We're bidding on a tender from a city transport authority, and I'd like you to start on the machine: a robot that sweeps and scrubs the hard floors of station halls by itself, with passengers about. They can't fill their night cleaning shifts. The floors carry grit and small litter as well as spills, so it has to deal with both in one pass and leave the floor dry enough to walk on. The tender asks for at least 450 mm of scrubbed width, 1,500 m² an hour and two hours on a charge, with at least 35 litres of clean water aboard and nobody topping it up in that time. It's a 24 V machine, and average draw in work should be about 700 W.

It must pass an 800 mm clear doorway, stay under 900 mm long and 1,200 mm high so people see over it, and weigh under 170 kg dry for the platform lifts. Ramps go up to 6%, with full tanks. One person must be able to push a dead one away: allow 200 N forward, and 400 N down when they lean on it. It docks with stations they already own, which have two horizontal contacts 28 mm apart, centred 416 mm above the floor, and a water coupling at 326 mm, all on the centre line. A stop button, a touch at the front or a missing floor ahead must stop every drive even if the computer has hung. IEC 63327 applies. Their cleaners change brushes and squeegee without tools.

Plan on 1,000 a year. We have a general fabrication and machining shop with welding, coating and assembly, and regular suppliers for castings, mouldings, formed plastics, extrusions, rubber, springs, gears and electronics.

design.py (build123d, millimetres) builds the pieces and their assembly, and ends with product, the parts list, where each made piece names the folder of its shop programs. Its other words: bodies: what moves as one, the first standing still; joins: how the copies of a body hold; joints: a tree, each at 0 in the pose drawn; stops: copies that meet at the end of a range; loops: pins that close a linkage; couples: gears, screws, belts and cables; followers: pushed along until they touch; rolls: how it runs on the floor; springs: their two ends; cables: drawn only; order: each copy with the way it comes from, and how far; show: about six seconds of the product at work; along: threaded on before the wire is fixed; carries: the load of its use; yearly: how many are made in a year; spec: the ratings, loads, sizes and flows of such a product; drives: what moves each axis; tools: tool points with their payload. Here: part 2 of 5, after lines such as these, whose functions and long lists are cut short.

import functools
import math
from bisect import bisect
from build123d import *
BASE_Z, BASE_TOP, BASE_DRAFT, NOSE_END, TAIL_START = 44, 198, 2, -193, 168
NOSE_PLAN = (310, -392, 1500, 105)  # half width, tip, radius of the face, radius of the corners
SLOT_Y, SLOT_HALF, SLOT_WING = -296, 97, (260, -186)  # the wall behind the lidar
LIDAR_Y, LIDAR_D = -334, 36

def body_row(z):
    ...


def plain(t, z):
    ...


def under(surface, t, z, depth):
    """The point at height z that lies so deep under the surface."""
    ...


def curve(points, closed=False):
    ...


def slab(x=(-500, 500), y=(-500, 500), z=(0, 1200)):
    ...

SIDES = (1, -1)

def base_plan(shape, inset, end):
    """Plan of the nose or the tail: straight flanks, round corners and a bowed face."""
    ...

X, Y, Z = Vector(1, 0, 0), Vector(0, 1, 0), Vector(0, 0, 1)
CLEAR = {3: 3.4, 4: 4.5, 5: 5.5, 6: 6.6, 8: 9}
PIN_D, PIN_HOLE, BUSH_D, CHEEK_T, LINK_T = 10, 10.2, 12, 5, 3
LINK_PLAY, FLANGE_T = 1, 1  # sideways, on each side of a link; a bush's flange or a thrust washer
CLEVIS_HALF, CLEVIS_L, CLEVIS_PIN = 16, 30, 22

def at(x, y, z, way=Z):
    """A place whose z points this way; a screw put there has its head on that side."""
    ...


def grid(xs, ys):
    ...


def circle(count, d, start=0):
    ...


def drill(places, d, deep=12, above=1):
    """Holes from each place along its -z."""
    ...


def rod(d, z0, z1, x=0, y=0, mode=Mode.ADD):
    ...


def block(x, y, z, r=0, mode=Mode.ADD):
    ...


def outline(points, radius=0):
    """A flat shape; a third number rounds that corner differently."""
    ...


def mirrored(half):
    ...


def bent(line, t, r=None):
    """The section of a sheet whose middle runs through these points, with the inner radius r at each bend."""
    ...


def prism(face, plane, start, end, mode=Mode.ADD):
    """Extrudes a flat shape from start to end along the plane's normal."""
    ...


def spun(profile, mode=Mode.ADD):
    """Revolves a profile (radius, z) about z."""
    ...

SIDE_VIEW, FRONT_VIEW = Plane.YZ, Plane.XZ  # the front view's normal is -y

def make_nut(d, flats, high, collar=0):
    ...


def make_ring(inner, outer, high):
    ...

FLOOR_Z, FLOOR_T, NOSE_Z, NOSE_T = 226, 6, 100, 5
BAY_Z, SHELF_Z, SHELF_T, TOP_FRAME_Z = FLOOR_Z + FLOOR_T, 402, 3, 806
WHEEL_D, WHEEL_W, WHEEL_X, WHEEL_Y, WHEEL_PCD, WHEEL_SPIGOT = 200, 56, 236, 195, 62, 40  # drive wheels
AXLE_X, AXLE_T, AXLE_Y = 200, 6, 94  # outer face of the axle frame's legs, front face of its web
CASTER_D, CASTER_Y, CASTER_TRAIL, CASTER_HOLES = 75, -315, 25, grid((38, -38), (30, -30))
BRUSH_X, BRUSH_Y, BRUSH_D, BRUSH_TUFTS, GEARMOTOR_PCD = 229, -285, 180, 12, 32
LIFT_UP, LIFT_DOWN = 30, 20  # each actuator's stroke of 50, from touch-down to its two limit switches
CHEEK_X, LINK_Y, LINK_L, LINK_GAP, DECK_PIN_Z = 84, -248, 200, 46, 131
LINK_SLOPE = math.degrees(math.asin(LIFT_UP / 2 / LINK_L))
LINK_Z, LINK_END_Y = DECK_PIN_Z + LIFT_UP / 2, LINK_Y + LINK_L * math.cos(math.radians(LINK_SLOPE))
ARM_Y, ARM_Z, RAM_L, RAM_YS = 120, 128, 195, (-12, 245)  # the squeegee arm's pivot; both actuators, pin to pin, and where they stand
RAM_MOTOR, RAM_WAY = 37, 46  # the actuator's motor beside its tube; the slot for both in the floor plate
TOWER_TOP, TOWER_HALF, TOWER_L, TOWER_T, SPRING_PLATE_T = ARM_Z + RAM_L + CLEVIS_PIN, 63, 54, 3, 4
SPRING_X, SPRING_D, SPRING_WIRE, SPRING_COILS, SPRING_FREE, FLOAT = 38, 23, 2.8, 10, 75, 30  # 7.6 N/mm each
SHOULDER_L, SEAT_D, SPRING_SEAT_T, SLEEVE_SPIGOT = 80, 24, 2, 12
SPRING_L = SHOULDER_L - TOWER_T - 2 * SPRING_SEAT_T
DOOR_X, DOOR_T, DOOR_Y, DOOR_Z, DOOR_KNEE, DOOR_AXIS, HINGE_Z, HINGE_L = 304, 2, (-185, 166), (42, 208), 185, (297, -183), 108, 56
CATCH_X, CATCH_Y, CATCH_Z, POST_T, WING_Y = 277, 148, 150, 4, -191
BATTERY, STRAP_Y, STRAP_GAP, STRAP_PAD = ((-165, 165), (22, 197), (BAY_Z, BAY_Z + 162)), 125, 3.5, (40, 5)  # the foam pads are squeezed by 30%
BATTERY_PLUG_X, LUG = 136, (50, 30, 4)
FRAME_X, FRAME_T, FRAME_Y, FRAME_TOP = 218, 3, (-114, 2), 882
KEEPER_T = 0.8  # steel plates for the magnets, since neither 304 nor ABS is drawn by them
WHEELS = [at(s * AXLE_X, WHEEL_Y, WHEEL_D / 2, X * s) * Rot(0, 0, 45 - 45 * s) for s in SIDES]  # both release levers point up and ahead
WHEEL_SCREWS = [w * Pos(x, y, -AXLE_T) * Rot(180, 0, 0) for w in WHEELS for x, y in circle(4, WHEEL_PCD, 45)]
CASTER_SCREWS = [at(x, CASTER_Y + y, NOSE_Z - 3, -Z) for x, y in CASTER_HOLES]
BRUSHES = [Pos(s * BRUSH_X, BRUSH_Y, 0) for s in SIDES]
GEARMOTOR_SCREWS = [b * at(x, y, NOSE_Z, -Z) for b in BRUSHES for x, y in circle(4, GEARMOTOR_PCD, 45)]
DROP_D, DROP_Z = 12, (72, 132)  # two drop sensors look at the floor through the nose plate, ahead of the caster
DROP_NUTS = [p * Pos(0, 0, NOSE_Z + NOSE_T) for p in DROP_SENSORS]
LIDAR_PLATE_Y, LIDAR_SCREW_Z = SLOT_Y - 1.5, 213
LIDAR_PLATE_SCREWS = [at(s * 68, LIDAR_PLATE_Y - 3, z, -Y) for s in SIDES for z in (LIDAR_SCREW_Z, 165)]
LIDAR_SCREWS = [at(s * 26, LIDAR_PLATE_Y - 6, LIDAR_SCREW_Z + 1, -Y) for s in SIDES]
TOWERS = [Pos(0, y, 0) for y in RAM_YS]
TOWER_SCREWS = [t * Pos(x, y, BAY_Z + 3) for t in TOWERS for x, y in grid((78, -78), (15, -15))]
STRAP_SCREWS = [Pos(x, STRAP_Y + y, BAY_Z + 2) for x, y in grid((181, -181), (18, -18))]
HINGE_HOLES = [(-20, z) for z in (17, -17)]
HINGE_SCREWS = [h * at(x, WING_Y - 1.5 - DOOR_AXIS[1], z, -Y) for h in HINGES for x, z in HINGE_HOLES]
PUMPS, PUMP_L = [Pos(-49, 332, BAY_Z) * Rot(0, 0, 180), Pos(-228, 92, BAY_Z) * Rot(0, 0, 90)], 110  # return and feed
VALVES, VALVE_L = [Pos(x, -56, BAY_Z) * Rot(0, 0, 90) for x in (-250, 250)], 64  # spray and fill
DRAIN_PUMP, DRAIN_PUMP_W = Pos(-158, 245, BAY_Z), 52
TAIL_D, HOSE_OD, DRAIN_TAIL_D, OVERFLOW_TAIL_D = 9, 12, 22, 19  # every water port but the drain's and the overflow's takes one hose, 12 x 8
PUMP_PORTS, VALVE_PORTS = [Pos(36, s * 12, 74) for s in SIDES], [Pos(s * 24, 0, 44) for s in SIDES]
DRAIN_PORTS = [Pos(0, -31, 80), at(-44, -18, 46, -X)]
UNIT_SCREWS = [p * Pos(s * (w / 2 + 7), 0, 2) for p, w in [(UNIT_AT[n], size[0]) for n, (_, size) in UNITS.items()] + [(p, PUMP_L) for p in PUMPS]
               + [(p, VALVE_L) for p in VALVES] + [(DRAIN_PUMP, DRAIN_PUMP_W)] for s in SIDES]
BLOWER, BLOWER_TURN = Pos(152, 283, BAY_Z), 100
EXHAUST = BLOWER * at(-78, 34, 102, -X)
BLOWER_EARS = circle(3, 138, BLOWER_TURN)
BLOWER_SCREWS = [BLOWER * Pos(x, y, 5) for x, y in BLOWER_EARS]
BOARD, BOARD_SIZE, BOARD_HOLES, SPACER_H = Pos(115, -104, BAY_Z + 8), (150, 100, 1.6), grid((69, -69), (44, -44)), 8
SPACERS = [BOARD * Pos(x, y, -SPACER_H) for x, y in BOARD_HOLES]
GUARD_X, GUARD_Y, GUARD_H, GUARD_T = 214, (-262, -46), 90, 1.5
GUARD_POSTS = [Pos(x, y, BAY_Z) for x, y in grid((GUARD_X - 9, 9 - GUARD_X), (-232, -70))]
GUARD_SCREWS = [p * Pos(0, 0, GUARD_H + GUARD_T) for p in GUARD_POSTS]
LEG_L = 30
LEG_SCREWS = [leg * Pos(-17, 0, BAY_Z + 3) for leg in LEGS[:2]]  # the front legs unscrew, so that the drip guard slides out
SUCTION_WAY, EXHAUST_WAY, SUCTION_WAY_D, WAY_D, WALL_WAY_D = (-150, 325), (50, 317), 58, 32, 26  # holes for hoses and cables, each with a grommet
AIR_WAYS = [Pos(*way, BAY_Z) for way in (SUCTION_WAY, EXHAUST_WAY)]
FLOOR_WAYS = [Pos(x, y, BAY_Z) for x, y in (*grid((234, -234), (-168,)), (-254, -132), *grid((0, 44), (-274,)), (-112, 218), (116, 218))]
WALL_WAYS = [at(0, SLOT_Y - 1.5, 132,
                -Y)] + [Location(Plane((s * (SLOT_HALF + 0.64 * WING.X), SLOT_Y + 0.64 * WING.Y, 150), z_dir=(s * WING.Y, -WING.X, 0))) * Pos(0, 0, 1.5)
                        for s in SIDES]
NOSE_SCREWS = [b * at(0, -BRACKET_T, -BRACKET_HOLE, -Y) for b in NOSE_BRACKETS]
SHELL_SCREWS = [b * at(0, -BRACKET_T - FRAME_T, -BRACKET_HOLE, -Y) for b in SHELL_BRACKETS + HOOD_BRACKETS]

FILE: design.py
def make_floor_plate():
    with BuildPart() as plate:
        rim = Face(Wire([curve([under(plain, t, BAY_Z, 8) - Z * BAY_Z for t in range(-180, 180, 5)], True)]))
        prism(rim, Plane.XY, FLOOR_Z, BAY_Z)
        with BuildSketch(Plane.XY.offset(FLOOR_Z)):
            with Locations([(0, y - s * RAM_MOTOR / 2) for y, s in zip(RAM_YS, SIDES)]):
                SlotCenterToCenter(RAM_MOTOR, RAM_WAY, rotation=90)
        extrude(amount=FLOOR_T, dir=Z, mode=Mode.SUBTRACT)
        for places, d in ((AIR_WAYS, SUCTION_WAY_D), (FLOOR_WAYS, WAY_D), (TOWER_SCREWS + STRAP_SCREWS + LEG_SCREWS, 6), (BLOWER_SCREWS, 5),
                          (UNIT_SCREWS + GUARD_POSTS, 4), (SPACERS, 3)):
            drill(places, d)
    return plate.part


def make_nose_plate():
    with BuildPart() as plate:
        prism(base_plan(NOSE_PLAN, 9, WING_Y + 1.5), Plane.XY, NOSE_Z, NOSE_Z + NOSE_T)
        for s in SIDES:  # room for the door's edge
            block(sorted((s * 284, s * 320)), (WING_Y - 7, WING_Y + 10), (NOSE_Z, NOSE_Z + NOSE_T), 3, Mode.SUBTRACT)
        for places, d in ((CASTER_SCREWS, CLEAR[8]), (NOSE_SCREWS, 4), (GEARMOTOR_SCREWS, CLEAR[4]), ([b * Pos(0, 0, NOSE_Z + NOSE_T) for b in BRUSHES], 22.2),
                          ([Pos(268, -226, NOSE_Z + NOSE_T)], 18), (DROP_NUTS, DROP_D + 0.5)):
            drill(places, d)
    return plate.part


def make_slot_wall():
    with BuildPart() as wall:
        prism(bent(mirrored([(DOOR_AXIS[0] - 3, WING_Y), (SLOT_WING[0] - 18, WING_Y), (SLOT_HALF, SLOT_Y)]), 3), Plane.XY, NOSE_Z + NOSE_T, FLOOR_Z)
        prism(outline(mirrored([(310, 90), (310, 172), (SLOT_WING[0], 172, 4), (SLOT_WING[0], 240)])), FRONT_VIEW, 0, 400, Mode.INTERSECT)
        drill(LIDAR_PLATE_SCREWS, CLEAR[5])
        drill(LIDAR_SCREWS, CLEAR[4])
        drill(HINGE_SCREWS, CLEAR[4])
        drill(WALL_WAYS, WALL_WAY_D, 8)
    return wall.part


def make_lift_cheek():
    with BuildPart() as cheek:
        prism(outline([(SLOT_Y + 1.5, NOSE_Z + NOSE_T), (LINK_Y + 18, NOSE_Z + NOSE_T), (LINK_Y + 18, FLOOR_Z), (SLOT_Y + 1.5, FLOOR_Z)], 1), SIDE_VIEW,
              -CHEEK_T / 2, CHEEK_T / 2)
        drill([at(5, LINK_Y, LINK_Z + k * LINK_GAP, X) for k in (0, 1)], PIN_HOLE)
    return cheek.part


def make_arm_cheek():
    with BuildPart() as cheek:
        prism(outline([(AXLE_Y + AXLE_T, ARM_Z - 18, 1), (ARM_Y + 16, ARM_Z - 18, 14), (ARM_Y + 40, FLOOR_Z, 1), (AXLE_Y + AXLE_T, FLOOR_Z, 1)]), SIDE_VIEW,
              -CHEEK_T / 2, CHEEK_T / 2)
        drill([at(5, ARM_Y, ARM_Z, X)], PIN_HOLE)
    return cheek.part


CHEEKS = [Pos(s * (CHEEK_X + CHEEK_T / 2), 0, 0) for s in SIDES]


def make_axle_frame():
    x, y, low = AXLE_X - AXLE_T / 2, AXLE_Y + AXLE_T / 2, 58
    with BuildPart() as frame:
        prism(bent([(-x, 290), (-x, y), (x, y), (x, 290)], AXLE_T, 6), Plane.XY, low, FLOOR_Z)
        prism(outline([(80, low), (WHEEL_Y + 45, low, 25), (290, FLOOR_Z), (80, FLOOR_Z)]), SIDE_VIEW, -210, 210, Mode.INTERSECT)
        drill(WHEELS, WHEEL_SPIGOT + 0.4)
        drill(WHEEL_SCREWS, CLEAR[6])
    return frame.part


def make_catch_post():
    with BuildPart() as post:
        prism(outline([(CATCH_Y - 14, CATCH_Z - 26, 6), (CATCH_Y + 14, CATCH_Z - 26, 6), (CATCH_Y + 14, FLOOR_Z, 1), (CATCH_Y - 14, FLOOR_Z, 1)]), SIDE_VIEW,
              -POST_T / 2, POST_T / 2)
        drill([at(2, CATCH_Y, CATCH_Z + z, X) for z in (16, -16)], 4)
    return post.part


def make_shelf_leg():
    with BuildPart() as leg:
        prism(bent([(-28, BAY_Z + 1.5), (0, BAY_Z + 1.5), (0, SHELF_Z - 1.5), (-28, SHELF_Z - 1.5)], 3), FRONT_VIEW, -LEG_L / 2, LEG_L / 2)
        drill([Pos(-17, 0, z) for z in (SHELF_Z, BAY_Z + 3)], CLEAR[6])
    return leg.part


SHELF_SIDE_SCREWS = [at(s * (FRAME_X + FRAME_T), y, SHELF_Z - 16, X * s) for s in SIDES for y in (-85, -25)]
TOP_SIDE_SCREWS = [at(s * (FRAME_X + FRAME_T), y, TOP_FRAME_Z + 20, X * s) for s in SIDES for y in (-85, -25)]


def make_side_frame(side=1):
    x, t = FRAME_X + FRAME_T / 2, FRAME_T
    with BuildPart() as frame:
        prism(bent([(290, FRAME_Y[0] + t / 2), (x, FRAME_Y[0] + t / 2), (x, FRAME_Y[1] - t / 2), (FRAME_X + 15, FRAME_Y[1] - t / 2)], t), Plane.XY,
              BAY_Z, FRAME_TOP)
        edge = [(body_row(z)[0] - 15, z) for z in (BAY_Z, 500, 720, FRAME_TOP)]
        prism(outline([(200, BAY_Z), *edge, (200, FRAME_TOP)]), FRONT_VIEW, -20, 130, Mode.INTERSECT)
        for low, high in ((255, 355), (440, 580), (605, 745)):
            prism(outline([(-90, low), (-22, low), (-22, high), (-90, high)], 15), SIDE_VIEW, 210, 230, Mode.SUBTRACT)
        drill(SHELF_SIDE_SCREWS[:2] + TOP_SIDE_SCREWS[:2], CLEAR[6])
        drill(SHELL_SCREWS[::2], CLEAR[4])
        if side < 0:
            mirror(about=Plane.YZ, mode=Mode.REPLACE)
    return frame.part


def make_tower():
    x, low, top = TOWER_HALF - TOWER_T / 2, BAY_Z + TOWER_T / 2, TOWER_TOP - TOWER_T / 2
    with BuildPart() as tower:
        prism(bent([(-88, low), (-x, low), (-x, top), (x, top), (x, low), (88, low)], TOWER_T), FRONT_VIEW, -TOWER_L / 2, TOWER_L / 2)
        block((-CLEVIS_HALF - 2, CLEVIS_HALF + 2), (-CLEVIS_L / 2 - 2, CLEVIS_L / 2 + 2), (top - 5, top + 5), 2, Mode.SUBTRACT)
        drill([Pos(s * SPRING_X, 0, TOWER_TOP) for s in SIDES], SLEEVE_SPIGOT + 0.4)
        drill([TOWERS[0].inverse() * p for p in TOWER_SCREWS[:4]], CLEAR[6])
        drill([at(s * TOWER_HALF, 0, TOWER_TOP - 30, X * s) for s in SIDES], 20)
    return tower.part


def make_spring_plate():
    """The actuator hangs from it. Two springs under the tower's top draw it down by their shoulder screws, and give when the floor pushes back."""
    with BuildPart() as plate:
        block((-SPRING_X - 14, SPRING_X + 14), (-20, 20), (TOWER_TOP, TOWER_TOP + SPRING_PLATE_T), 6)
        drill([Pos(s * SPRING_X, 0, TOWER_TOP + SPRING_PLATE_T) for s in SIDES], 6.2)
    return plate.part


SLEEVE_BORE, SLEEVE_D = 8.2, 16
SLEEVE_PROFILE = [(SLEEVE_BORE / 2, FLOAT), (SLEEVE_D / 2 - 0.5, FLOAT), (SLEEVE_D / 2, FLOAT + 0.5), (SLEEVE_D / 2, SPRING_L), (SEAT_D / 2, SPRING_L),
                  (SEAT_D / 2, SPRING_L + SPRING_SEAT_T), (SLEEVE_SPIGOT / 2, SPRING_L + SPRING_SEAT_T), (SLEEVE_SPIGOT / 2, SPRING_L + 4),
                  (SLEEVE_SPIGOT / 2 - 0.5, SPRING_L + 4.5), (SLEEVE_BORE / 2, SPRING_L + 4.5)]


def make_stop_sleeve():
    """It seats the spring's upper end, guides the shoulder screw, and ends the float."""
    with BuildPart() as sleeve:
        spun(SLEEVE_PROFILE)
    return sleeve.part


def make_load_spring():
    with BuildPart() as spring:
        add(make_ring(SPRING_D - 2 * SPRING_WIRE, SPRING_D, SPRING_L))
    return spring.part


def make_shoulder_screw():
    with BuildPart() as screw:
        spun([(0, -SHOULDER_L - 11), (3, -SHOULDER_L - 11), (3, -SHOULDER_L), (3.98, -SHOULDER_L), (3.98, 0), (6.5, 0), (6.5, 5.5), (0, 5.5)])
        with BuildSketch(Plane.XY.offset(5.5)):
            RegularPolygon(2, 6, major_radius=False)
        extrude(amount=-3, mode=Mode.SUBTRACT)
    return screw.part


def make_battery_strap():
    x, low, top = BATTERY[0][1] + 3, BAY_Z + 1, BATTERY[2][1] + STRAP_GAP + 1
    with BuildPart() as strap:
        prism(bent([(-191, low), (-x, low), (-x, top), (x, top), (x, low), (191, low)], 2), FRONT_VIEW, -STRAP_Y - 30, -STRAP_Y + 30)
        drill(STRAP_SCREWS, CLEAR[6])
    return strap.part


def make_pad(side, thick):
    """Foam, drawn into what it presses."""
    with BuildPart() as pad:
        block((-side / 2, side / 2), (-side / 2, side / 2), (-thick, 0), 3)
    return pad.part


def make_drip_guard():
    with BuildPart() as guard:
        block((-GUARD_X, GUARD_X), GUARD_Y, (BAY_Z + GUARD_H, BAY_Z + GUARD_H + GUARD_T), 12)
        block((-26, 26), (RAM_YS[0] - RAM_MOTOR - 25, 0), (BAY_Z + GUARD_H, BAY_Z + GUARD_H + GUARD_T), 12, Mode.SUBTRACT)  # room for the deck's actuator
        drill(GUARD_SCREWS, CLEAR[4])
    return guard.part


def make_lidar_plate():
    with BuildPart() as plate:
        prism(outline(mirrored([(80, 152), (80, FLOOR_Z - 2)]), 4), FRONT_VIEW, -LIDAR_PLATE_Y, -LIDAR_PLATE_Y + 3)
        drill(LIDAR_PLATE_SCREWS, CLEAR[5])
        drill(LIDAR_SCREWS, 3)
    return plate.part


def make_lidar():
    back = LIDAR_PLATE_Y - 3
    with BuildPart() as lidar:
        block((-30, 30), (LIDAR_Y - 28, back - 3), (150, BASE_TOP - 4), 8)
        block((-50, 50), (back - 3, back), (156, FLOOR_Z - 4))
        add(Pos(0, LIDAR_Y, BASE_TOP - 4) * Solid.make_cone(LIDAR_D / 2 - 1.5, LIDAR_D / 2, 25))
        rod(LIDAR_D + 3, BASE_TOP + 21, FLOOR_Z - 3, y=LIDAR_Y)
        drill(LIDAR_SCREWS, CLEAR[3])
    return lidar.part


def make_drop_sensor():
    (low, top), r = DROP_Z, DROP_D / 2
    with BuildPart() as sensor:
        spun([(0, low + 0.5), (r - 2, low + 0.5), (r - 2, low), (r - 1, low), (r, low + 1), (r, top - 8), (r - 1, top - 7), (r - 1, top, 1), (0, top)])
    return sensor.part


def in_row(width, count):
    return [(k + 0.5) * width / count - width / 2 for k in range(count)]


def make_unit(w, l, h, fins=0, plugs=0, terminals=0):
    """A cased unit with two ears, cooling fins on top, and along its back either sockets or upright terminals."""
    with BuildPart() as unit:
        block((-w / 2, w / 2), (-l / 2, l / 2), (0, h), 3)
        block((-w / 2 - 13, w / 2 + 13), (-8, 8), (0, 2), 3)
        for x in in_row(w, fins):
            block((x - 2, x + 2), (-l / 2, l / 2 - 24 * bool(terminals)), (h - 7, h), mode=Mode.SUBTRACT)
        for x in in_row(w, plugs):
            block((x - 7, x + 7), (l / 2 - 5, l / 2), (7, 17), mode=Mode.SUBTRACT)
        for x in in_row(w, terminals):
            block((x - 8, x + 8), (l / 2 - 19, l / 2 - 3), (h - 5, h), 2, Mode.SUBTRACT)
        drill([Pos(s * (w / 2 + 7), 0, 2) for s in SIDES], CLEAR[4])
    return unit.part


def make_battery():
    with BuildPart() as battery:
        add(slab(*BATTERY))
        fillet(battery.edges(), 5)
        block((BATTERY_PLUG_X - 18, BATTERY_PLUG_X + 18), (BATTERY[1][0] - 16, BATTERY[1][0]), (BAY_Z + 100, BAY_Z + 116), 2)
    return battery.part


def hose_tails(ports, d, length):
    add([Solid.make_cylinder(d / 2, length, Plane(p).offset(-length)) for p in ports])


def make_pump():
    with BuildPart() as pump:
        add(make_unit(PUMP_L, 40, 12))
        add(Solid.make_cylinder(22, 70, Plane((-PUMP_L / 2, 0, 32), z_dir=X)))
        block((15, PUMP_L / 2), (-25, 25), (10, 58), 6)
        hose_tails(PUMP_PORTS, TAIL_D, 16)
    return pump.part


def make_valve():
    with BuildPart() as valve:
        add(make_unit(VALVE_L, 28, 26))
        rod(26, 26, 58)
        hose_tails(VALVE_PORTS, TAIL_D, 18)
    return valve.part


def make_drain_pump():
    """The drain hose leaves the body above the dirty tank's floor, so the tank is pumped out. Its open impeller passes sludge."""
    r = DRAIN_PUMP_W / 2
    with BuildPart() as pump:
        add(make_unit(DRAIN_PUMP_W, 84, 12))
        add(Solid.make_cylinder(r - 1, 44, Plane((0, -44, 34), z_dir=Y)))
        block((4 - r, r - 4), (0, 44), (12, 60), 4)
        hose_tails(DRAIN_PORTS, DRAIN_TAIL_D, 36)
    return pump.part


def make_blower():
    with BuildPart() as blower:
        spun([(0, 0), (48, 0), (48, 70), (61, 76), (61, 128, 8), (19, 132), (19, 150), (16, 150), (16, 100), (0, 100)])
        add(Solid.make_cylinder(19, 78, Plane(BLOWER.inverse() * EXHAUST).offset(-78)))
        drill([BLOWER.inverse() * EXHAUST], 32, 18)
        with BuildSketch():
            with PolarLocations(55, len(BLOWER_EARS), BLOWER_TURN):
                SlotCenterToCenter(28, 16)
        extrude(amount=5)
        drill([Pos(x, y, 5) for x, y in BLOWER_EARS], CLEAR[5])
    return blower.part


def make_controller_board():
    with BuildPart() as board:
        block((-BOARD_SIZE[0] / 2, BOARD_SIZE[0] / 2), (-BOARD_SIZE[1] / 2, BOARD_SIZE[1] / 2), (0, BOARD_SIZE[2]), 3)
        drill([Pos(x, y, 2) for x, y in BOARD_HOLES], 3.2)
    return board.part


def make_spacer(d, flats, high):
    with BuildPart() as spacer:
        add(make_nut(d, flats, high))
        rod(d, -FLOOR_T, max(high - 10, 1))
    return spacer.part


# ---------------------------------------------------------------- wheels, caster and side brushes
HUB_FROM = WHEEL_X - WHEEL_W / 2 - AXLE_X
RELEASE_L, RELEASE_TURN = 124, 135  # the lever that lifts the brake by hand is reached through the side door; it is drawn fast to the motor


def make_wheel_stator():
    with BuildPart() as stator:
        spun([(0, -7), (WHEEL_SPIGOT / 2 - 1, -7), (WHEEL_SPIGOT / 2, -6), (WHEEL_SPIGOT / 2, 0), (42, 0), (42, 7.5), (15, 7.5), (15, HUB_FROM + 9),
              (70, HUB_FROM + 9),
              (70, HUB_FROM + WHEEL_W - 9), (10, HUB_FROM + WHEEL_W - 9), (10, HUB_FROM + WHEEL_W - 4), (0, HUB_FROM + WHEEL_W - 4)])
        with BuildSketch(Plane.XY.offset(2)):
            with PolarLocations((RELEASE_L + 44) / 2, 1, RELEASE_TURN):
                SlotCenterToCenter(RELEASE_L - 44, 12)
        extrude(amount=3)
        rod(16, 5, 35, *circle(1, 2 * RELEASE_L, RELEASE_TURN)[0])
        drill([Pos(x, y, 7.5) for x, y in circle(4, WHEEL_PCD, 45)], 6, 8)
    return stator.part


def make_wheel_hub():
    a, b = HUB_FROM, HUB_FROM + WHEEL_W
    with BuildPart() as hub:
        spun([(15.05, a), (80, a), (80, b), (72, b), (68, b - 4), (26, b - 4), (22, b), (0, b), (0, b - 3.9), (10.05, b - 3.9), (10.05, b - 8.9),
              (70.6, b - 8.9), (70.6, a + 8.9), (15.05, a + 8.9)])
    return hub.part


def make_tyre():
    with BuildPart() as tyre:
        spun([(80, HUB_FROM), (WHEEL_D / 2, HUB_FROM, 8), (WHEEL_D / 2, HUB_FROM + WHEEL_W, 8), (80, HUB_FROM + WHEEL_W)])
    return tyre.part


def make_caster_plate():
    with BuildPart() as plate:
        block((-48, 48), (-40, 40), (NOSE_Z - 3, NOSE_Z), 8)
        spun([(0, NOSE_Z - 20), (14, NOSE_Z - 20), (14, NOSE_Z - 17), (8, NOSE_Z - 17), (8, NOSE_Z - 11), (30, NOSE_Z - 11), (30, NOSE_Z - 3), (0, NOSE_Z - 3)])
        drill([Pos(x, y, NOSE_Z) for x, y in CASTER_HOLES], CLEAR[8])
    return plate.part


def make_fork(crown, wheel, width, trail, pivot):
    """A caster's fork, with its axle. crown: top, thickness and radius."""
    (top, t, r), leg, w = crown, width / 9 + 0.5, width / 2 + width / 9
    with BuildPart() as fork:
        rod(2 * r, top - t, top)
        for s in SIDES:
            side = outline([(-r * 0.6, top - 0.5), (r * 0.6, top - 0.5), (trail + wheel * 0.2, wheel * 0.3, wheel * 0.12),
                            (trail - wheel * 0.2, wheel * 0.3, wheel * 0.12)])
            prism(side, SIDE_VIEW, *sorted((s * w, s * (w + leg))))
        add(Solid.make_cylinder(wheel / 15, 2 * (w + leg + 1.5), Plane((-w - leg - 1.5, trail, wheel / 2), z_dir=X)))
        add([Solid.make_cylinder(wheel / 9, w - width / 2 - 0.2, Plane((s * (width / 2 + 0.2), trail, wheel / 2), z_dir=X * s)) for s in SIDES])
        rod(pivot + 0.1, top - t, top, mode=Mode.SUBTRACT)
    return fork.part


def make_caster_wheel(d, width):
    with BuildPart() as wheel:
        spun([(d / 15 + 0.04, -width / 2), (d / 2, -width / 2, width / 6), (d / 2, width / 2, width / 6), (d / 15 + 0.04, width / 2)])
    return wheel.part


HUB_Z, HUB_FLANGE, HUB_TOP, HUB_PCD, HUB_SET_Z, SHAFT_END = 52, 6, 92, 36, 82, 72
HUB_PROFILE = [(0, HUB_Z), (24, HUB_Z), (24, HUB_Z + HUB_FLANGE), (11, HUB_Z + HUB_FLANGE, 0.4), (11, HUB_TOP - 0.5), (10.5, HUB_TOP), (4, HUB_TOP),
               (4, SHAFT_END - 4), (0, SHAFT_END - 6.4)]
# A knob holds each side brush and three pins drive it, since one of the two brushes would turn its knob loose
BRUSH_KNOBS = [b * at(0, 0, HUB_Z - 4, -Z) for b in BRUSHES]
BRUSH_PINS = [b * Pos(x, y, HUB_Z - 4) for b in BRUSHES for x, y in circle(3, HUB_PCD, 60)]


def make_gearmotor():
    with BuildPart() as motor:
        spun([(4.05, NOSE_Z + 1), (11, NOSE_Z + 1), (11, NOSE_Z + NOSE_T), (21, NOSE_Z + NOSE_T), (21, 142), (20, 142), (20, 182), (18, 184), (0, 184),
              (0, 130.1), (9.05, 130.1), (9.05, 119.9), (4.05, 119.9)])
        drill([Pos(x, y, NOSE_Z + NOSE_T + 8) for x, y in circle(4, GEARMOTOR_PCD, 45)], 4, 8, 0)
    return motor.part


def make_gearmotor_shaft():
    with BuildPart() as shaft:
        spun([(0, SHAFT_END), (3.5, SHAFT_END), (3.99, SHAFT_END + 0.5), (3.99, 120), (9, 120), (9, 130), (0, 130)])
        block((3.5, 5), (-4, 4), (SHAFT_END, HUB_TOP + 2), mode=Mode.SUBTRACT)
    return shaft.part


def make_brush_hub():
    with BuildPart() as hub:
        spun(HUB_PROFILE)
        drill([Pos(x, y, HUB_Z + HUB_FLANGE) for x, y in circle(3, HUB_PCD, 60)], 5.98)
        drill([at(0, 0, HUB_Z, -Z)], 5, 17)
        drill([at(11, 0, HUB_SET_Z, X)], 5, 11)
    return hub.part


def make_side_brush():
    with BuildPart() as brush:
        spun([(CLEAR[5] / 2, HUB_Z), (46, HUB_Z), (49, HUB_Z - 5), (40, HUB_Z - 14), (30, HUB_Z - 14), (28, HUB_Z - 4), (CLEAR[5] / 2, HUB_Z - 4)])
        with BuildPart(mode=Mode.PRIVATE) as tuft:  # a bunch of bristles as one solid
            for r, z, long, wide in ((39, HUB_Z - 9, 7, 9), (BRUSH_D / 2 - 5, 0, 10, 21)):
                with BuildSketch(Plane.XY.offset(z)):
                    with Locations((r, 0)):
                        Rectangle(long, wide)
            loft()
        with PolarLocations(0, BRUSH_TUFTS):
            add(tuft.part)
        drill([Pos(x, y, HUB_Z) for x, y in circle(3, HUB_PCD, 60)], 6.3)
    return brush.part


# ---------------------------------------------------------------- side doors
def make_door():
    x, half = DOOR_X - DOOR_T / 2, (DOOR_Y[1] - DOOR_Y[0]) / 2
    with BuildPart() as door:
        prism(bent([(x, DOOR_Z[0]), (x, DOOR_KNEE), (x - 13, DOOR_Z[1])], DOOR_T, 6), FRONT_VIEW, -half, half)
    return door.part


def make_door_skirt():
    half = (DOOR_Y[1] - DOOR_Y[0]) / 2 - 4
    with BuildPart() as skirt:
        block((-half, half), (0, 24), (0, 2), 3)
    return skirt.part


def make_door_rib():
    with BuildPart() as rib:
        block((-130, 130), (-8, 8), (0, DOOR_T), 7)
    return rib.part


DOORS = [Pos(0, sum(DOOR_Y) / 2, 0) * Rot(0, 0, 90 - 90 * s) for s in SIDES]
SKIRTS = [d * at(DOOR_X - DOOR_T - 2, 0, DOOR_Z[0] - 8, X) for d in DOORS]
DOOR_RIBS = [d * at(DOOR_X - DOOR_T, 0, z, -X) for d in DOORS for z in (85, 125)]


def make_hinge_leaf(moving):
    """A butt hinge whose leaves stand square to each other when the door is shut."""
    h, wall = HINGE_L / 2, WING_Y + 1.5 - DOOR_AXIS[1]
    with BuildPart() as leaf:
        if moving:
            rod(8, -h / 2 + 0.2, h / 2 - 0.2)
            block((2, DOOR_X - DOOR_T - DOOR_AXIS[0]), (0, 6), (-h / 2 + 0.2, h / 2 - 0.2))
            block((3, DOOR_X - DOOR_T - DOOR_AXIS[0]), (5, 30), (-h, h))
            rod(4.1, -h, h, mode=Mode.SUBTRACT)
        else:
            block((-28, -4.5), (wall, wall + 4), (-h, h))
            for z in ((-h, -h / 2), (h / 2, h)):
                rod(8, *z)
                block((-6, -2), (wall, 0), z)
            rod(4, -h, h)
            drill([at(x, wall + 4, z, Y) for x, z in HINGE_HOLES], 4)
    return leaf.part


def make_keeper():
    with BuildPart() as keeper:
        block((-20, 20), (-8, 8), (0, KEEPER_T), 3)
    return keeper.part


def make_door_catch():
    with BuildPart() as catch:
        block((-9, 9), (-22, 22), (0, 2), 4)
        block((-9, 9), (-10, 10), (0, DOOR_X - DOOR_T - KEEPER_T - CATCH_X), 2)
        drill([Pos(0, y, 2) for y in (16, -16)], CLEAR[4])
    return catch.part


# ---------------------------------------------------------------- the brush deck and its lift
DECK_Y, DECK_HALF, DECK_TOP, DECK_T, PLATE_X, PLATE_T, END_T = -48, 137, 106, 3, 253, 5, 3
ROLLER_D, ROLLER_L, ROLLER_Y, CORE_D, BRISTLE_ROWS, BRISTLE_TWIST = 95, 500, 84, 56, 8, 150
BELT_SPAN, BELT_PITCH, BELT_W, BELT_X, LARGE_TEETH, SMALL_TEETH = 97.5, 5, 15, 270.5, 42, 14  # HTD 340-5M-15
BIN_HALF, BIN_Z, BIN_T = 29, (18, 76), 1
OUT = PLATE_X + PLATE_T
BEARING, BARREL_D, FLANGE_D, FLANGE_PCD, MOTOR_SQUARE, MOTOR_PILOT = (12, 28, 8), 36, 58, 47, 49.5, 50  # 6001-2RS; a 60 mm motor flange
MOTOR_HALF, MOTOR_SHAFT, MOTOR_END, SHAFT_TIP = 30, 10, 130, BELT_X + BELT_W + 1.5
END_FLOAT, SKID_Z, PLATE_Z = 1.5, 7, 10  # a roller may shift this far each way; the skids land before any steel does
BEARING_XS, SEAT_R = (238, OUT + 4 - BEARING[2]), BEARING[1] / 2 - 0.01  # N7 seats
LATCH_Z, LOCATOR_Y, SPRAY_Y, SPRAY_Z, SPRAY_D = 109, 30, -124, 97, 12  # the spray bar lies against the hood
DECK = Pos(0, DECK_Y, 0)
ENDS = [DECK, DECK * Rot(0, 0, 180)]  # the front roller is driven from +x, the rear one from -x
ROLLERS = [e * at(0, -ROLLER_Y, ROLLER_D / 2, X) for e in ENDS]
MOTORS = [r * Pos(0, BELT_SPAN) for r in ROLLERS]
IDLERS = [e * at(0, ROLLER_Y, ROLLER_D / 2, X) for e in ENDS]
HOUSING_SCREWS = [r * Pos(x, y, OUT + 4) for r in ROLLERS for x, y in circle(3, FLANGE_PCD, 90)]
MOTOR_HOLES = grid((MOTOR_SQUARE / 2, -MOTOR_SQUARE / 2), (MOTOR_SQUARE / 2, -MOTOR_SQUARE / 2))
MOTOR_HOLE = 5.5  # the motor shifts 0.75 each way, to tension its belt
MOTOR_SCREWS = [m * Pos(x, y, OUT) for m in MOTORS for x, y in MOTOR_HOLES]
BELT_GUARD_SCREWS = [r * Pos(s * 46, 36, OUT + 1) for r in ROLLERS for s in SIDES]
LOCATORS = [i * Pos(s * LOCATOR_Y, LATCH_Z - ROLLER_D / 2, PLATE_X) for i in IDLERS for s in SIDES]
LATCHES = [i * Pos(0, LATCH_Z - ROLLER_D / 2, OUT + END_T) for i in IDLERS]
LINKS = [Pos(0, LINK_Y, LINK_Z + k * LINK_GAP) * Rot(-LINK_SLOPE, 0, 0) * Rot(0, 180 * k, 0) for k in (0, 1)]
LINK_HALF = CHEEK_X - LINK_PLAY - FLANGE_T
LINK_PINS = [at(s * (CHEEK_X + CHEEK_T), y, z + k * LINK_GAP, X * s) for y, z in ((LINK_Y, LINK_Z), (LINK_END_Y, DECK_PIN_Z)) for k in (0, 1) for s in SIDES]
ARM_PINS = [at(s * (CHEEK_X + CHEEK_T), ARM_Y, ARM_Z, X * s) for s in SIDES]
RAMS = [Pos(0, y, ARM_Z + RAM_L) * Rot(0, 0, 90 - 90 * s) for y, s in zip(RAM_YS, SIDES)]
LOW_CLEVISES = [Pos(0, y, ARM_Z - CLEVIS_PIN) for y in RAM_YS]
HIGH_CLEVISES = [Pos(0, y, TOWER_TOP) * Rot(0, 180, 0) for y in RAM_YS]


def make_link():
    x = LINK_HALF - LINK_T / 2
    with BuildPart() as link:
        prism(bent([(-x, -11), (-x, 19), (x, 19), (x, -11)], LINK_T), FRONT_VIEW, -LINK_L - 11, 11)
        prism(outline([(-11, -11, 10), (LINK_L + 11, -11, 10), (LINK_L + 11, 11, 10), (LINK_L - 36, 11, 2), (LINK_L - 36, 25), (36, 25), (36, 11, 2),
                       (-11, 11, 10)]), SIDE_VIEW, -90, 90, Mode.INTERSECT)
        drill([at(90, y, 0, X) for y in (0, LINK_L)], BUSH_D, 180)
    return link.part


def make_ram_case():
    with BuildPart() as case:
        prism(outline([(-11, 11, 10), (11, 11, 10), (11, -16), (-11, -16)]), SIDE_VIEW, -CLEVIS_HALF + LINK_T + 0.3, CLEVIS_HALF - LINK_T - 0.3)
        block((-18, 18), (-RAM_MOTOR - 19, 18), (-46, -14), 12)
        block((-15, 15), (-15, 15), (-140, -46), 5)
        rod(35, -118, -46, y=-RAM_MOTOR)
        rod(20.1, -140, -RAM_L + 106 + LIFT_UP, mode=Mode.SUBTRACT)
        drill([at(20, 0, 0, X)], PIN_D + 0.06, 40)
    return case.part


def make_ram_rod():
    with BuildPart() as ram:
        rod(20, -RAM_L, -RAM_L + 105)
        add(Solid.make_cylinder(11, 2 * (CLEVIS_HALF - LINK_T - 0.3), Plane((-CLEVIS_HALF + LINK_T + 0.3, 0, -RAM_L), z_dir=X)))
        drill([at(20, 0, -RAM_L, X)], PIN_D + 0.06, 40)
    return ram.part


def make_deck_hood():
    y, top = DECK_HALF - DECK_T / 2, DECK_TOP - DECK_T / 2
    with BuildPart() as hood:
        prism(bent([(-y, 28), (-y, top), (y, top), (y, 28)], DECK_T), SIDE_VIEW, -PLATE_X, PLATE_X)
        drill([Pos(-130, SPRAY_Y, DECK_TOP)], TAIL_D + 0.5)
    return hood.part


def make_side_plate():
    wide, arch, plug_top = MOTOR_HALF + 6, ROLLER_D / 2 + 1.5, SPRAY_Z + SPRAY_D / 2  # the arch is notched at the spray bar's plug
    ear = ROLLER_D / 2 + BELT_SPAN + wide
    with BuildPart() as plate:
        prism(outline([(-DECK_HALF, PLATE_Z, 6), (ROLLER_Y - arch, PLATE_Z, 3), (ROLLER_Y - arch, ROLLER_D / 2 + arch, arch),
                       (-SPRAY_Y - 8, ROLLER_D / 2 + arch, 2), (-SPRAY_Y - 8, plug_top, 3), (DECK_HALF - 6, plug_top, 3), (DECK_HALF - 6, 84, 1), (DECK_HALF, 84, 1),
                       (DECK_HALF, 120, 6), (-ROLLER_Y + wide + 6, 120, 6), (-ROLLER_Y + wide, ear, 8), (-ROLLER_Y - wide, ear, 8), (-DECK_HALF, 112, 10)]),
              SIDE_VIEW, PLATE_X, OUT)
        prism(outline(mirrored([(BIN_HALF + 0.4, BIN_Z[0] - 0.1), (BIN_HALF + 0.4, BIN_Z[1] + 0.5)]), 0.3), SIDE_VIEW, PLATE_X, OUT, Mode.SUBTRACT)
        for places, d in (([ROLLERS[0] * Pos(0, 0, OUT)], BARREL_D + 0.3), ([MOTORS[0] * Pos(0, 0, OUT)], MOTOR_PILOT + 2),
                          (HOUSING_SCREWS[:3] + BELT_GUARD_SCREWS[:2], 4),
                          (MOTOR_SCREWS[:4], MOTOR_HOLE), (LATCHES[:1], 5), ([p * Pos(0, 0, PLATE_T) for p in LOCATORS[:2]], 5.98)):
            drill([DECK.inverse() * p for p in places], d)
    return plate.part


def make_skid():
    with BuildPart() as skid:
        prism(outline(mirrored([(BIN_HALF, SKID_Z, 3), (BIN_HALF, PLATE_Z + 6, 1)])), SIDE_VIEW, PLATE_X - 1.4, OUT + 1.4)
        block((PLATE_X, OUT), (-BIN_HALF, BIN_HALF), (PLATE_Z, PLATE_Z + 6), mode=Mode.SUBTRACT)
    return skid.part


def make_deck_cheek():
    y = LINK_END_Y
    with BuildPart() as cheek:
        prism(outline([(y - 40, DECK_TOP, 1), (y + 40, DECK_TOP, 1), (y + 12, DECK_PIN_Z + LINK_GAP + 12, 10), (y - 12, DECK_PIN_Z + LINK_GAP + 12, 10)]),
              SIDE_VIEW, -CHEEK_T / 2, CHEEK_T / 2)
        drill([at(5, y, DECK_PIN_Z + k * LINK_GAP, X) for k in (0, 1)], PIN_HOLE)
    return cheek.part


SPRAY_INLET, SPRAY_JETS = Pos(-130, 0, SPRAY_D / 2), [at(x, 0, -SPRAY_D / 2, -Z) for x in range(-210, 211, 70)]
SPRAY_BORE, SPRAY_PLUG, PLUG_THREAD = 6, at(-PLATE_X, 0, 0, -X), 10  # with the end plate off, the plug comes out and the bar is flushed


def make_spray_bar():
    with BuildPart() as bar:
        add(Solid.make_cylinder(SPRAY_D / 2, 2 * PLATE_X, Plane((-PLATE_X, 0, 0), z_dir=X)))
        drill([at(PLATE_X, 0, 0, X)], SPRAY_BORE, 2 * PLATE_X)
        drill([SPRAY_PLUG], 8, PLUG_THREAD)
        drill([SPRAY_INLET], 6, SPRAY_D / 2)
        drill(SPRAY_JETS, 1.5, 5)
    return bar.part


def make_nipple():
    with BuildPart() as nipple:
        spun([(2, -2.5), (2.95, -2.5), (2.95, 0), (TAIL_D / 2, 0), (TAIL_D / 2, 22), (2, 22)])
    return nipple.part


def make_bin():
    y = BIN_HALF - BIN_T / 2
    with BuildPart() as tray:
        prism(bent([(-y, BIN_Z[1]), (-y, BIN_Z[0] + BIN_T / 2), (y, BIN_Z[0] + BIN_T / 2), (y, BIN_Z[1])], BIN_T), SIDE_VIEW, -OUT + 1.5, OUT - 1.5)
        drill([Pos(x, 0, BIN_Z[0] + BIN_T) for x in range(-225, 226, 50)], 3.4)
    return tray.part


def make_bin_end():
    with BuildPart() as end:
        prism(outline(mirrored([(BIN_HALF, BIN_Z[0], 2), (BIN_HALF, BIN_Z[1], 1)])), SIDE_VIEW, OUT - 1.5, OUT - 0.5)
        drill([at(OUT, 0, BIN_Z[1] - 15, X)], 20)
    return end.part

def make_end_plate():
    """It carries the roller's idle end, and laps over the end of the bin."""
    top = LATCH_Z - ROLLER_D / 2 + 11
    with BuildPart() as plate:
        prism(outline([(-66, -30), (51, -30), (51, 40), (38, top), (-38, top), (-66, 20)], 8), Plane.XY, OUT, OUT + END_T)
        for places, d in (([Pos(0, 0, OUT + END_T)], 10.2), ([IDLERS[0].inverse() * LATCHES[0]], CLEAR[5]),
                          ([IDLERS[0].inverse() * p * Pos(0, 0, PLATE_T + END_T) for p in LOCATORS[:2]], 6.3)):
            drill(places, d)
    return plate.part


def make_latch():
    with BuildPart() as latch:
        rod(5, -END_T - PLATE_T, 0)
        rod(14, 0, 14)
        prism(outline([(-5, 0), (5, 0), (3.5, 46), (-3.5, 46)], 3), Plane.XY, 8, 14)
    return latch.part


IDLER_PROFILE = [(0, 238), (5, 238), (5.98, 239), (5.98, ROLLER_L / 2 + END_FLOAT), (8, ROLLER_L / 2 + END_FLOAT), (8, OUT), (5, OUT),
                 (5, OUT + 4.5), (4.5, OUT + 5), (0, OUT + 5)]
SHAFT_PROFILE = [(0, 214), (9, 214), (10, 215), (10, 236), (8, 236), (8, BEARING_XS[0]), (6.005, BEARING_XS[0]), (6.005, OUT + 4), (5.99, OUT + 4.5),
                 (5.99, SHAFT_TIP - 0.5), (5.5, SHAFT_TIP), (0, SHAFT_TIP)]  # m5 seats
DOG_X, FLAT_X, FLAT_R, SET_X = 223, 263, 5, 266.5
HOUSING_PROFILE = [(SEAT_R, BEARING_XS[0] + 0.5), (SEAT_R + 0.5, BEARING_XS[0]), (BARREL_D / 2 - 0.5, BEARING_XS[0]), (BARREL_D / 2, BEARING_XS[0] + 0.5),
                   (BARREL_D / 2, OUT), (FLANGE_D / 2, OUT),
                   (FLANGE_D / 2, OUT + 4), (SEAT_R + 0.5, OUT + 4), (SEAT_R, OUT + 3.5), (SEAT_R, BEARING_XS[1]), (12, BEARING_XS[1]),
                   (12, BEARING_XS[0] + BEARING[2]),
                   (SEAT_R, BEARING_XS[0] + BEARING[2])]
BEARINGS = [r * Pos(0, 0, x) for r in ROLLERS for x in (*BEARING_XS, -ROLLER_L / 2)]


def make_idler_pin():
    with BuildPart() as pin:
        spun(IDLER_PROFILE)
    return pin.part


def make_drive_shaft():
    with BuildPart() as shaft:
        spun(SHAFT_PROFILE)
        block((FLAT_R, 7), (-6, 6), (FLAT_X, SHAFT_TIP), mode=Mode.SUBTRACT)
        drill([at(10, 0, DOG_X, X)], 4.98, 20)
    return shaft.part


def make_bearing_housing():
    with BuildPart() as housing:
        spun(HOUSING_PROFILE)
        drill([Pos(x, y, OUT + 4) for x, y in circle(3, FLANGE_PCD, 90)], CLEAR[4], 4)
    return housing.part


def pulley_radius(teeth):
    return teeth * BELT_PITCH / math.pi / 2 - 0.57


def make_pulley(teeth, bore_d, hub_d, set_d):
    r = pulley_radius(teeth)
    with BuildPart() as pulley:
        with BuildSketch(Plane.XY.offset(BELT_X - 0.7)):
            Circle(r)
            with PolarLocations(r - 0.6, teeth):
                Circle(1.55, mode=Mode.SUBTRACT)
        extrude(amount=BELT_W + 1.4)
        if teeth == SMALL_TEETH:  # its flanges guide the belt
            for z in (BELT_X - 1.4, BELT_X + BELT_W + 0.7):
                rod(2 * r + 5, z, z + 0.7)
        rod(16, OUT + 4, BELT_X)
        rod(hub_d, OUT + 4.6, BELT_X - 0.7)
        rod(bore_d, OUT, SHAFT_TIP, mode=Mode.SUBTRACT)
        drill([at(hub_d / 2, 0, SET_X, X)], set_d, hub_d / 2)
    return pulley.part


def make_belt():
    # its back alone, without the teeth
    large, small = pulley_radius(LARGE_TEETH) + 0.02, pulley_radius(SMALL_TEETH) + 0.02
    s = (large - small) / BELT_SPAN
    c = math.sqrt(1 - s * s)
    with BuildPart() as belt:
        with BuildSketch(Plane.XY.offset(BELT_X)):
            for grow, mode in ((1.8, Mode.ADD), (0, Mode.SUBTRACT)):
                a, b = large + grow, small + grow
                with BuildLine():
                    ThreePointArc((-a * c, a * s), (0, -a), (a * c, a * s))
                    Line((a * c, a * s), (b * c, BELT_SPAN + b * s))
                    ThreePointArc((b * c, BELT_SPAN + b * s), (0, BELT_SPAN + b), (-b * c, BELT_SPAN + b * s))
                    Line((-b * c, BELT_SPAN + b * s), (-a * c, a * s))
                make_face(mode=mode)
        extrude(amount=BELT_W)
    return belt.part


def make_belt_guard():
    low, top = OUT + 0.5, BELT_X + BELT_W + 4.5
    with BuildPart() as guard:
        prism(bent([(-53, low), (-38.5, low), (-38.5, top), (38.5, top), (38.5, low), (53, low)], 1), FRONT_VIEW, -BELT_SPAN - 16, 34)
        prism(bent([(-37.5, low + 1), (-37.5, top), (BELT_SPAN + 19.5, top), (BELT_SPAN + 19.5, low + 3)], 1), SIDE_VIEW, -35, 35)
        drill([ROLLERS[0].inverse() * p for p in BELT_GUARD_SCREWS[:2]], CLEAR[4])
    return guard.part


def make_roller_motor():
    r = MOTOR_SHAFT / 2 + 0.04
    with BuildPart() as motor:
        block((-MOTOR_HALF, MOTOR_HALF), (-MOTOR_HALF, MOTOR_HALF), (MOTOR_END, PLATE_X), 4)
        rod(MOTOR_PILOT, PLATE_X, PLATE_X + 3)
        spun([(0, 149.9), (16.3, 149.9), (16.3, 240.1), (r, 240.1), (r, 260), (0, 260)], Mode.SUBTRACT)
        drill([Pos(x, y, PLATE_X) for x, y in MOTOR_HOLES], 4, 9)
    return motor.part


def make_roller_rotor():
    r = MOTOR_SHAFT / 2
    with BuildPart() as rotor:
        spun([(0, 150), (16, 150), (16, 240), (r - 0.01, 240), (r - 0.01, SHAFT_TIP - 1), (r - 0.5, SHAFT_TIP - 0.5), (0, SHAFT_TIP - 0.5)])
        block((r - 0.5, r + 1), (-r, r), (FLAT_X, SHAFT_TIP), mode=Mode.SUBTRACT)
    return rotor.part


def make_roller_core():
    end, floor = ROLLER_L / 2, SHAFT_PROFILE[0][1] - END_FLOAT
    with BuildPart() as core:
        spun([(0, -end + 16), (11, -end + 16), (11, -end + BEARING[2]), (SEAT_R - 0.03, -end + BEARING[2]), (SEAT_R - 0.03, -end), (CORE_D / 2, -end),
              (CORE_D / 2, end), (20, end), (20, 235), (12, 235), (10.1, 232.5), (10.1, floor), (0, floor)])
        block((-16, 16), (-2.55, 2.55), (DOG_X - 5, 237), mode=Mode.SUBTRACT)
    return core.part


def make_bristle_row():
    # one row of tufts, laid as a chevron and drawn as one strip
    with BuildPart() as row:
        for way in SIDES:
            for k in range(9):
                with BuildSketch(Plane.XY.offset(way * (ROLLER_L / 2 - 3) * k / 8).rotated((0, 0, BRISTLE_TWIST * k / 8))):
                    add(outline([(CORE_D / 2 + 0.02, -2), (ROLLER_D / 2 - 0.15, -3.5), (ROLLER_D / 2 - 0.15, 3.5), (CORE_D / 2 + 0.02, 2)]))
            loft()
    return row.part


# ---------------------------------------------------------------- the squeegee
# The carrier swings about a pin near the arm's root. Two guide pins with thrust washers lie 94 behind it, so that three points take the blades' pitch
SWING_Y, SWING, GUIDE_X, GUIDE_Y, ARM_TOP, CARRIER_T = 190, 5, 50, 284, ARM_Z - CLEVIS_PIN, 5
CARRIER_TOP, SWING_GRIP = ARM_TOP - LINK_T - FLANGE_T, CARRIER_T + LINK_T + 2 * FLANGE_T + 0.4
SQUEEGEE_TOP, SQUEEGEE_T, LIP_T, LIP_Z, BLADE_T, BAND_T, BLADE_SCREW_Z = 52, 4, 4, 12, 3, 1.5, 31
ARCS = {"rear": (367, 1045, 1, 322), "front": (342, 1400, -1, 322)}  # the lips: y in the middle, radius of the face that carries the blade, its side, half width
SQUEEGEE_W, STUB_Y, STUB_D, KNOB_X, KNOB_Y, ROLLER_CASTER = 692, 353, 38, 150, 343, (180, 388, 25, 12, 11)  # caster: x, y, wheel, width, trail
STUB_L, STUD_L, CASTER_CROWN = 28, 16, 35
BLADE_BEND = 3  # the squeegee is drawn as its blades touch down; pressed on, they bend by this much and the casters land
SWING_PINS = [at(x, y, CARRIER_TOP - CARRIER_T, -Z) for x, y in ((0, SWING_Y), (GUIDE_X, GUIDE_Y), (-GUIDE_X, GUIDE_Y))]
THRUST_WASHERS = [Pos(p.position.X, p.position.Y, z) for z, pins in ((CARRIER_TOP, SWING_PINS[1:]), (ARM_TOP, SWING_PINS)) for p in pins]
KNOBS = [Pos(s * KNOB_X, KNOB_Y, SQUEEGEE_TOP + CARRIER_T) for s in SIDES]
SMALL_CASTERS = [Pos(s * ROLLER_CASTER[0], ROLLER_CASTER[1], BLADE_BEND) for s in SIDES]
BLADE_SCREW_XS, CAP_T = (-304, -150, 0, 150, 304), 1.5


def on_arc(which, x, z, out):
    """A place on the rear or front lip, so far out from the face that carries the blade."""
    y, r, side, _ = ARCS[which]
    n = Vector(x / r, math.sqrt(1 - (x / r) ** 2))
    return Location(Plane(Vector(0, y - r, z) + n * (r + side * out), Z.cross(n * side), n * side))


BLADE_SCREWS = [on_arc(which, x, BLADE_SCREW_Z, BLADE_T + BAND_T + (CAP_T + 0.1 if which == "rear" and abs(x) > 300 else 0)) for which in ARCS
                for x in BLADE_SCREW_XS]
BAND_CAPS = [on_arc("rear", x, BLADE_SCREW_Z, BLADE_T + BAND_T + 0.1) for x in (BLADE_SCREW_XS[0], BLADE_SCREW_XS[-1])]
BLADE_NOTCHES = range(-240, 241, 80)


def strip(which, out, t, z, hole, half=None):
    """A lip, a blade or a band: a strip on the arc, from out to out + t, with the screws' holes."""
    y, r, side, width = ARCS[which]
    angle = math.degrees(math.asin((half or width) / r))
    with BuildSketch(Plane((0, y - r, 0), (math.sin(math.radians(angle)), math.cos(math.radians(angle)), 0),
                           (math.cos(math.radians(angle)), -math.sin(math.radians(angle)), 0)), mode=Mode.PRIVATE) as section:
        with Locations((r + side * (out + t / 2), sum(z) / 2)):
            Rectangle(t, z[1] - z[0])
    revolve(section.sketch, Axis((0, y - r, 0), Z), 2 * angle)
    drill([on_arc(which, x, BLADE_SCREW_Z, out + t) for x in BLADE_SCREW_XS], hole, t + 1)


def make_lip(which):
    with BuildPart() as lip:
        strip(which, -LIP_T, LIP_T, (LIP_Z, SQUEEGEE_TOP - SQUEEGEE_T), 4)
    return lip.part


def make_blade(which):
    with BuildPart() as blade:
        strip(which, 0, BLADE_T, (0, SQUEEGEE_TOP - SQUEEGEE_T - 1), 5.5, SQUEEGEE_W / 2 - 1 if which == "rear" else None)
        if which == "front":  # notches let the water in
            add([on_arc(which, x, 0, 0) * slab((-2.5, 2.5), (-1, 8), (-2, 6)) for x in BLADE_NOTCHES], mode=Mode.SUBTRACT)
    return blade.part


def make_band(which):
    with BuildPart() as band:
        strip(which, BLADE_T, BAND_T, (LIP_Z + 6, SQUEEGEE_TOP - SQUEEGEE_T - 2), CLEAR[4])
    return band.part


def make_band_cap():
    top = SQUEEGEE_TOP - BLADE_SCREW_Z + CAP_T / 2 + 0.2
    with BuildPart() as cap_:
        prism(bent([(-16, CAP_T / 2), (top, CAP_T / 2), (top, -24)], CAP_T), SIDE_VIEW, -17, 17)
        drill([Pos(0, 0, CAP_T)], CLEAR[4])
    return cap_.part


def make_squeegee_plate():
    (x, y, *_), half = ROLLER_CASTER, ARCS["rear"][3]
    with BuildPart() as plate:
        with BuildSketch(Plane.XY.offset(SQUEEGEE_TOP - SQUEEGEE_T)):
            with BuildLine():
                rear, front = ([on_arc(which, u, 0, out).position for u in (-half, 0, half)] for which, out in (("rear", 2.5), ("front", 6)))
                ThreePointArc(*rear)
                ThreePointArc(*front)
                Line(rear[0], front[0])
                Line(rear[2], front[2])
            make_face()
            with Locations((x, y - 20), (-x, y - 20)):
                SlotCenterToCenter(40, 26, rotation=90)
            with Locations((0, STUB_Y)):
                Circle(STUB_D / 2 + 4)
                SlotOverall(33, 17, mode=Mode.SUBTRACT)
        extrude(amount=SQUEEGEE_T, dir=Z)
        drill([c * Pos(0, 0, SQUEEGEE_TOP - BLADE_BEND) for c in SMALL_CASTERS], CLEAR[6])
    return plate.part


def make_suction_stub():
    with BuildPart() as stub:
        add(make_ring(STUB_D - 3, STUB_D, STUB_L))
    return stub.part


def make_elbow(d, socket, run, wall=4):
    """A rubber elbow, 5% under the pipe that it grips: a socket that opens to -z, and a spigot along +x."""
    with BuildPart() as elbow:
        for size, mode in ((d + 2 * wall, Mode.ADD), (d, Mode.SUBTRACT)):
            with BuildLine(Plane.XZ) as path:
                FilletPolyline((0, -socket), (0, 0), (run, 0), radius=d / 2 + wall + 1)
            with BuildSketch(Plane.XY.offset(-socket)):
                Circle(size / 2)
            sweep(path=path.line, mode=mode)
    return elbow.part


def make_carrier():
    t, low, leg = CARRIER_T, SQUEEGEE_TOP + CARRIER_T / 2, GUIDE_Y + 24
    with BuildPart() as carrier:
        prism(bent([(SWING_Y - 18, CARRIER_TOP - t / 2), (leg, CARRIER_TOP - t / 2), (leg, low), (KNOB_Y + 15, low)], t, 6), SIDE_VIEW, -180, 180)
        prism(outline(mirrored([(18, SWING_Y - 18, 12), (72, GUIDE_Y - 14, 20), (72, KNOB_Y - 15, 4), (KNOB_X + 15, KNOB_Y - 15, 10),
                                (KNOB_X + 15, KNOB_Y + 15, 10)])), Plane.XY, 0, 120, Mode.INTERSECT)
        prism(outline(mirrored([(23, STUB_Y - 23, 22), (23, 400)])), Plane.XY, 0, 70, Mode.SUBTRACT)
        drill(SWING_PINS, PIN_HOLE)
        with BuildSketch(Plane.XY.offset(SQUEEGEE_TOP)):  # open slots: the squeegee slides out when its knobs are slack
            with Locations([(s * KNOB_X, KNOB_Y + 15) for s in SIDES]):
                SlotCenterToCenter(30, CLEAR[8], rotation=90)
        extrude(amount=t, dir=Z, mode=Mode.SUBTRACT)
    return carrier.part


def make_squeegee_arm():
    x, low, end = LINK_HALF - LINK_T / 2, ARM_TOP - LINK_T / 2, GUIDE_Y + 18
    with BuildPart() as arm:
        prism(bent([(-x, ARM_Z + 11), (-x, low), (x, low), (x, ARM_Z + 11)], LINK_T), FRONT_VIEW, -end, -ARM_Y + 11)
        prism(outline([(ARM_Y - 11, 90), (end, 90), (end, ARM_TOP + 20, 4), (RAM_YS[1], ARM_Z + 11), (ARM_Y - 11, ARM_Z + 11, 10)]), SIDE_VIEW, -90, 90,
              Mode.INTERSECT)
        drill([at(90, ARM_Y, ARM_Z, X)], BUSH_D, 180)
        drill([Pos(0, SWING_Y, ARM_TOP)], BUSH_D)
        with BuildSketch(Plane.XY.offset(ARM_TOP)):  # the guide pins run in these slots, whose ends stop the swing
            for s in SIDES:
                r, middle = math.hypot(GUIDE_X, GUIDE_Y - SWING_Y), math.degrees(math.atan2(GUIDE_Y - SWING_Y, s * GUIDE_X))
                SlotArc(Wire([Edge.make_circle(r, Plane((0, SWING_Y, 0)), middle - SWING + 0.1, middle + SWING - 0.1)]), PIN_D + 0.4)
        extrude(amount=-LINK_T, dir=Z, mode=Mode.SUBTRACT)
    return arm.part


def make_knob(d, across, stud=0):
    """With a stud, or else tapped."""
    with BuildPart() as knob:
        rod(d * 2, 0, across * 0.45)
        rod(d, -stud, 0 if stud else 2 * d, mode=Mode.ADD if stud else Mode.SUBTRACT)
        with BuildSketch(Plane.XY.offset(across * 0.45)):
            Circle(across / 2)
            if d > 6:
                with PolarLocations(across * 0.56, 6):
                    Circle(across * 0.17, mode=Mode.SUBTRACT)
        extrude(amount=across * 0.26)
    return knob.part


def make_stud():
    with BuildPart() as stud:
        spun([(0, 0), (4, 0), (4, STUD_L - 0.8), (3.2, STUD_L), (0, STUD_L)])
    return stud.part


def make_caster_stem():
    """Held between two nuts, which set the blades' bend."""
    z = CASTER_CROWN
    with BuildPart() as stem:
        spun([(0, z - 5.5), (6, z - 5.5), (6, z - 3.1), (3, z - 3.1), (3, z + 0.1), (11, z + 0.1), (11, z + 4), (3, z + 4), (3, z + 24), (0, z + 24)])
    return stem.part

# ---------------------------------------------------------------- tanks and upper frame
TANK_Z, TANK_TOP, NECK_TOP, TANK_WALL, GASKET_T = SHELF_Z + SHELF_T, 792, 932, 6, 4
# The moulded tanks vary by 1%: they have this play all round, and foam pads 20 thick hold them down in a gap of 14. The pads are drawn part squeezed
TANK_PAD, TANK_PLAY = (30, TOP_FRAME_Z - TANK_TOP + 2), 4
# half width, from y to y, radius of the corners; the neck's middle, half width and half length
TANKS = {"clean": (212, -252, 22, 62, -102, 158, 98), "dirty": (198, 26, 245, 40, 118, 128, 64)}
NECK_R, NECK_LIP, NECK_CORNER, COVER_SKIRT = 28, 21, 12, 16
FILTER_AT, FILTER_D, FILTER_STEM, FILTER_PORTS = [(85, -102), (-85, -102)], 84, 32, [at(s * 8, 0, -36, -Z) for s in SIDES]
CLEAN_OUT, CLEAN_IN, RECYCLED_IN, DIRTY_OUT, FITTING_D, FITTING_L, DRAIN_D = (-150, -14), (150, -14), (0, -190), (-158, 214), 20, 28, 26
RISER_X, RISER_Z, RISER_D, RISER_R, RISER_LEAN, RISER_DROP, RISER_RUN = 82, 735, 38, 76, 13, 255, 203
RISER_Y = TANKS["dirty"][2] + 8 + RISER_R
RISERS = [Pos(s * RISER_X, RISER_Y, RISER_Z) * Rot(0, -s * RISER_LEAN, 0) for s in SIDES]
GROMMETS, GROMMET_D = [at(s * RISER_X, TANKS["dirty"][2], RISER_Z, Y) for s in SIDES], 46
STANDPIPE_Y, SOCKET_L, CAGE_H, CAGE_X, FLOAT_BALL = 102, 58, 78, -48, 38
SEAT_H = NECK_TOP - 25 - RISER_Z  # the blower draws from the top of the tank, past a floating ball
STANDPIPES = [Pos(s * RISER_X, STANDPIPE_Y, RISER_Z) for s in SIDES]
PIPE_CLAMPS = [p * at(0, SOCKET_L - 20, 0, Y) for p in STANDPIPES]
RISER_CLIPS, RISER_BRACKET_Y, RISER_BRACKET_T = [r * Pos(0, 0, -180) * Rot(0, 90 - 90 * s, 0) for r, s in zip(RISERS, SIDES)], 293, 4
CLIP_SCREW = at(-35, RISER_BRACKET_Y + RISER_BRACKET_T + 2 - RISER_Y, 0, Y)
RISER_SCREWS = [c * CLIP_SCREW for c in RISER_CLIPS]
FILTERS = [at(x, y, TANK_Z + TANK_WALL) for x, y in FILTER_AT]
TANK_RIBS, RIB_R = (530, 655), 20
RIB_DEPTH = {"clean": 6, "dirty": 12}  # the dirty tank stands under the blower's 13 kPa
# Fittings and bosses are spin-welded on from outside, flush with the inside of the wall
FITTINGS, DRAIN_FITTING = [at(x, y, TANK_Z, -Z) for x, y in (CLEAN_OUT, CLEAN_IN, RECYCLED_IN)], at(*DIRTY_OUT, TANK_Z, -Z)
STRAINER = at(-100, TANKS["dirty"][2], TANK_Z + 50, Y)  # the return pump draws from above the sludge
# Both tanks fill up into their necks, which carry the full switches and the overflow. The overflow is pushed in once the top frame is on
OVERFLOW, OVERFLOW_BUSH_D = at(-TANKS["clean"][5], -156, NECK_TOP - 36, -X), FITTING_D + 1.5
EMPTY_Z, FULL_Z, INLET_Z, FLOAT_D, FLOAT_L, BOSS_H = 445, {"clean": 872, "dirty": 856}, NECK_TOP - 30, 16, 64, 8
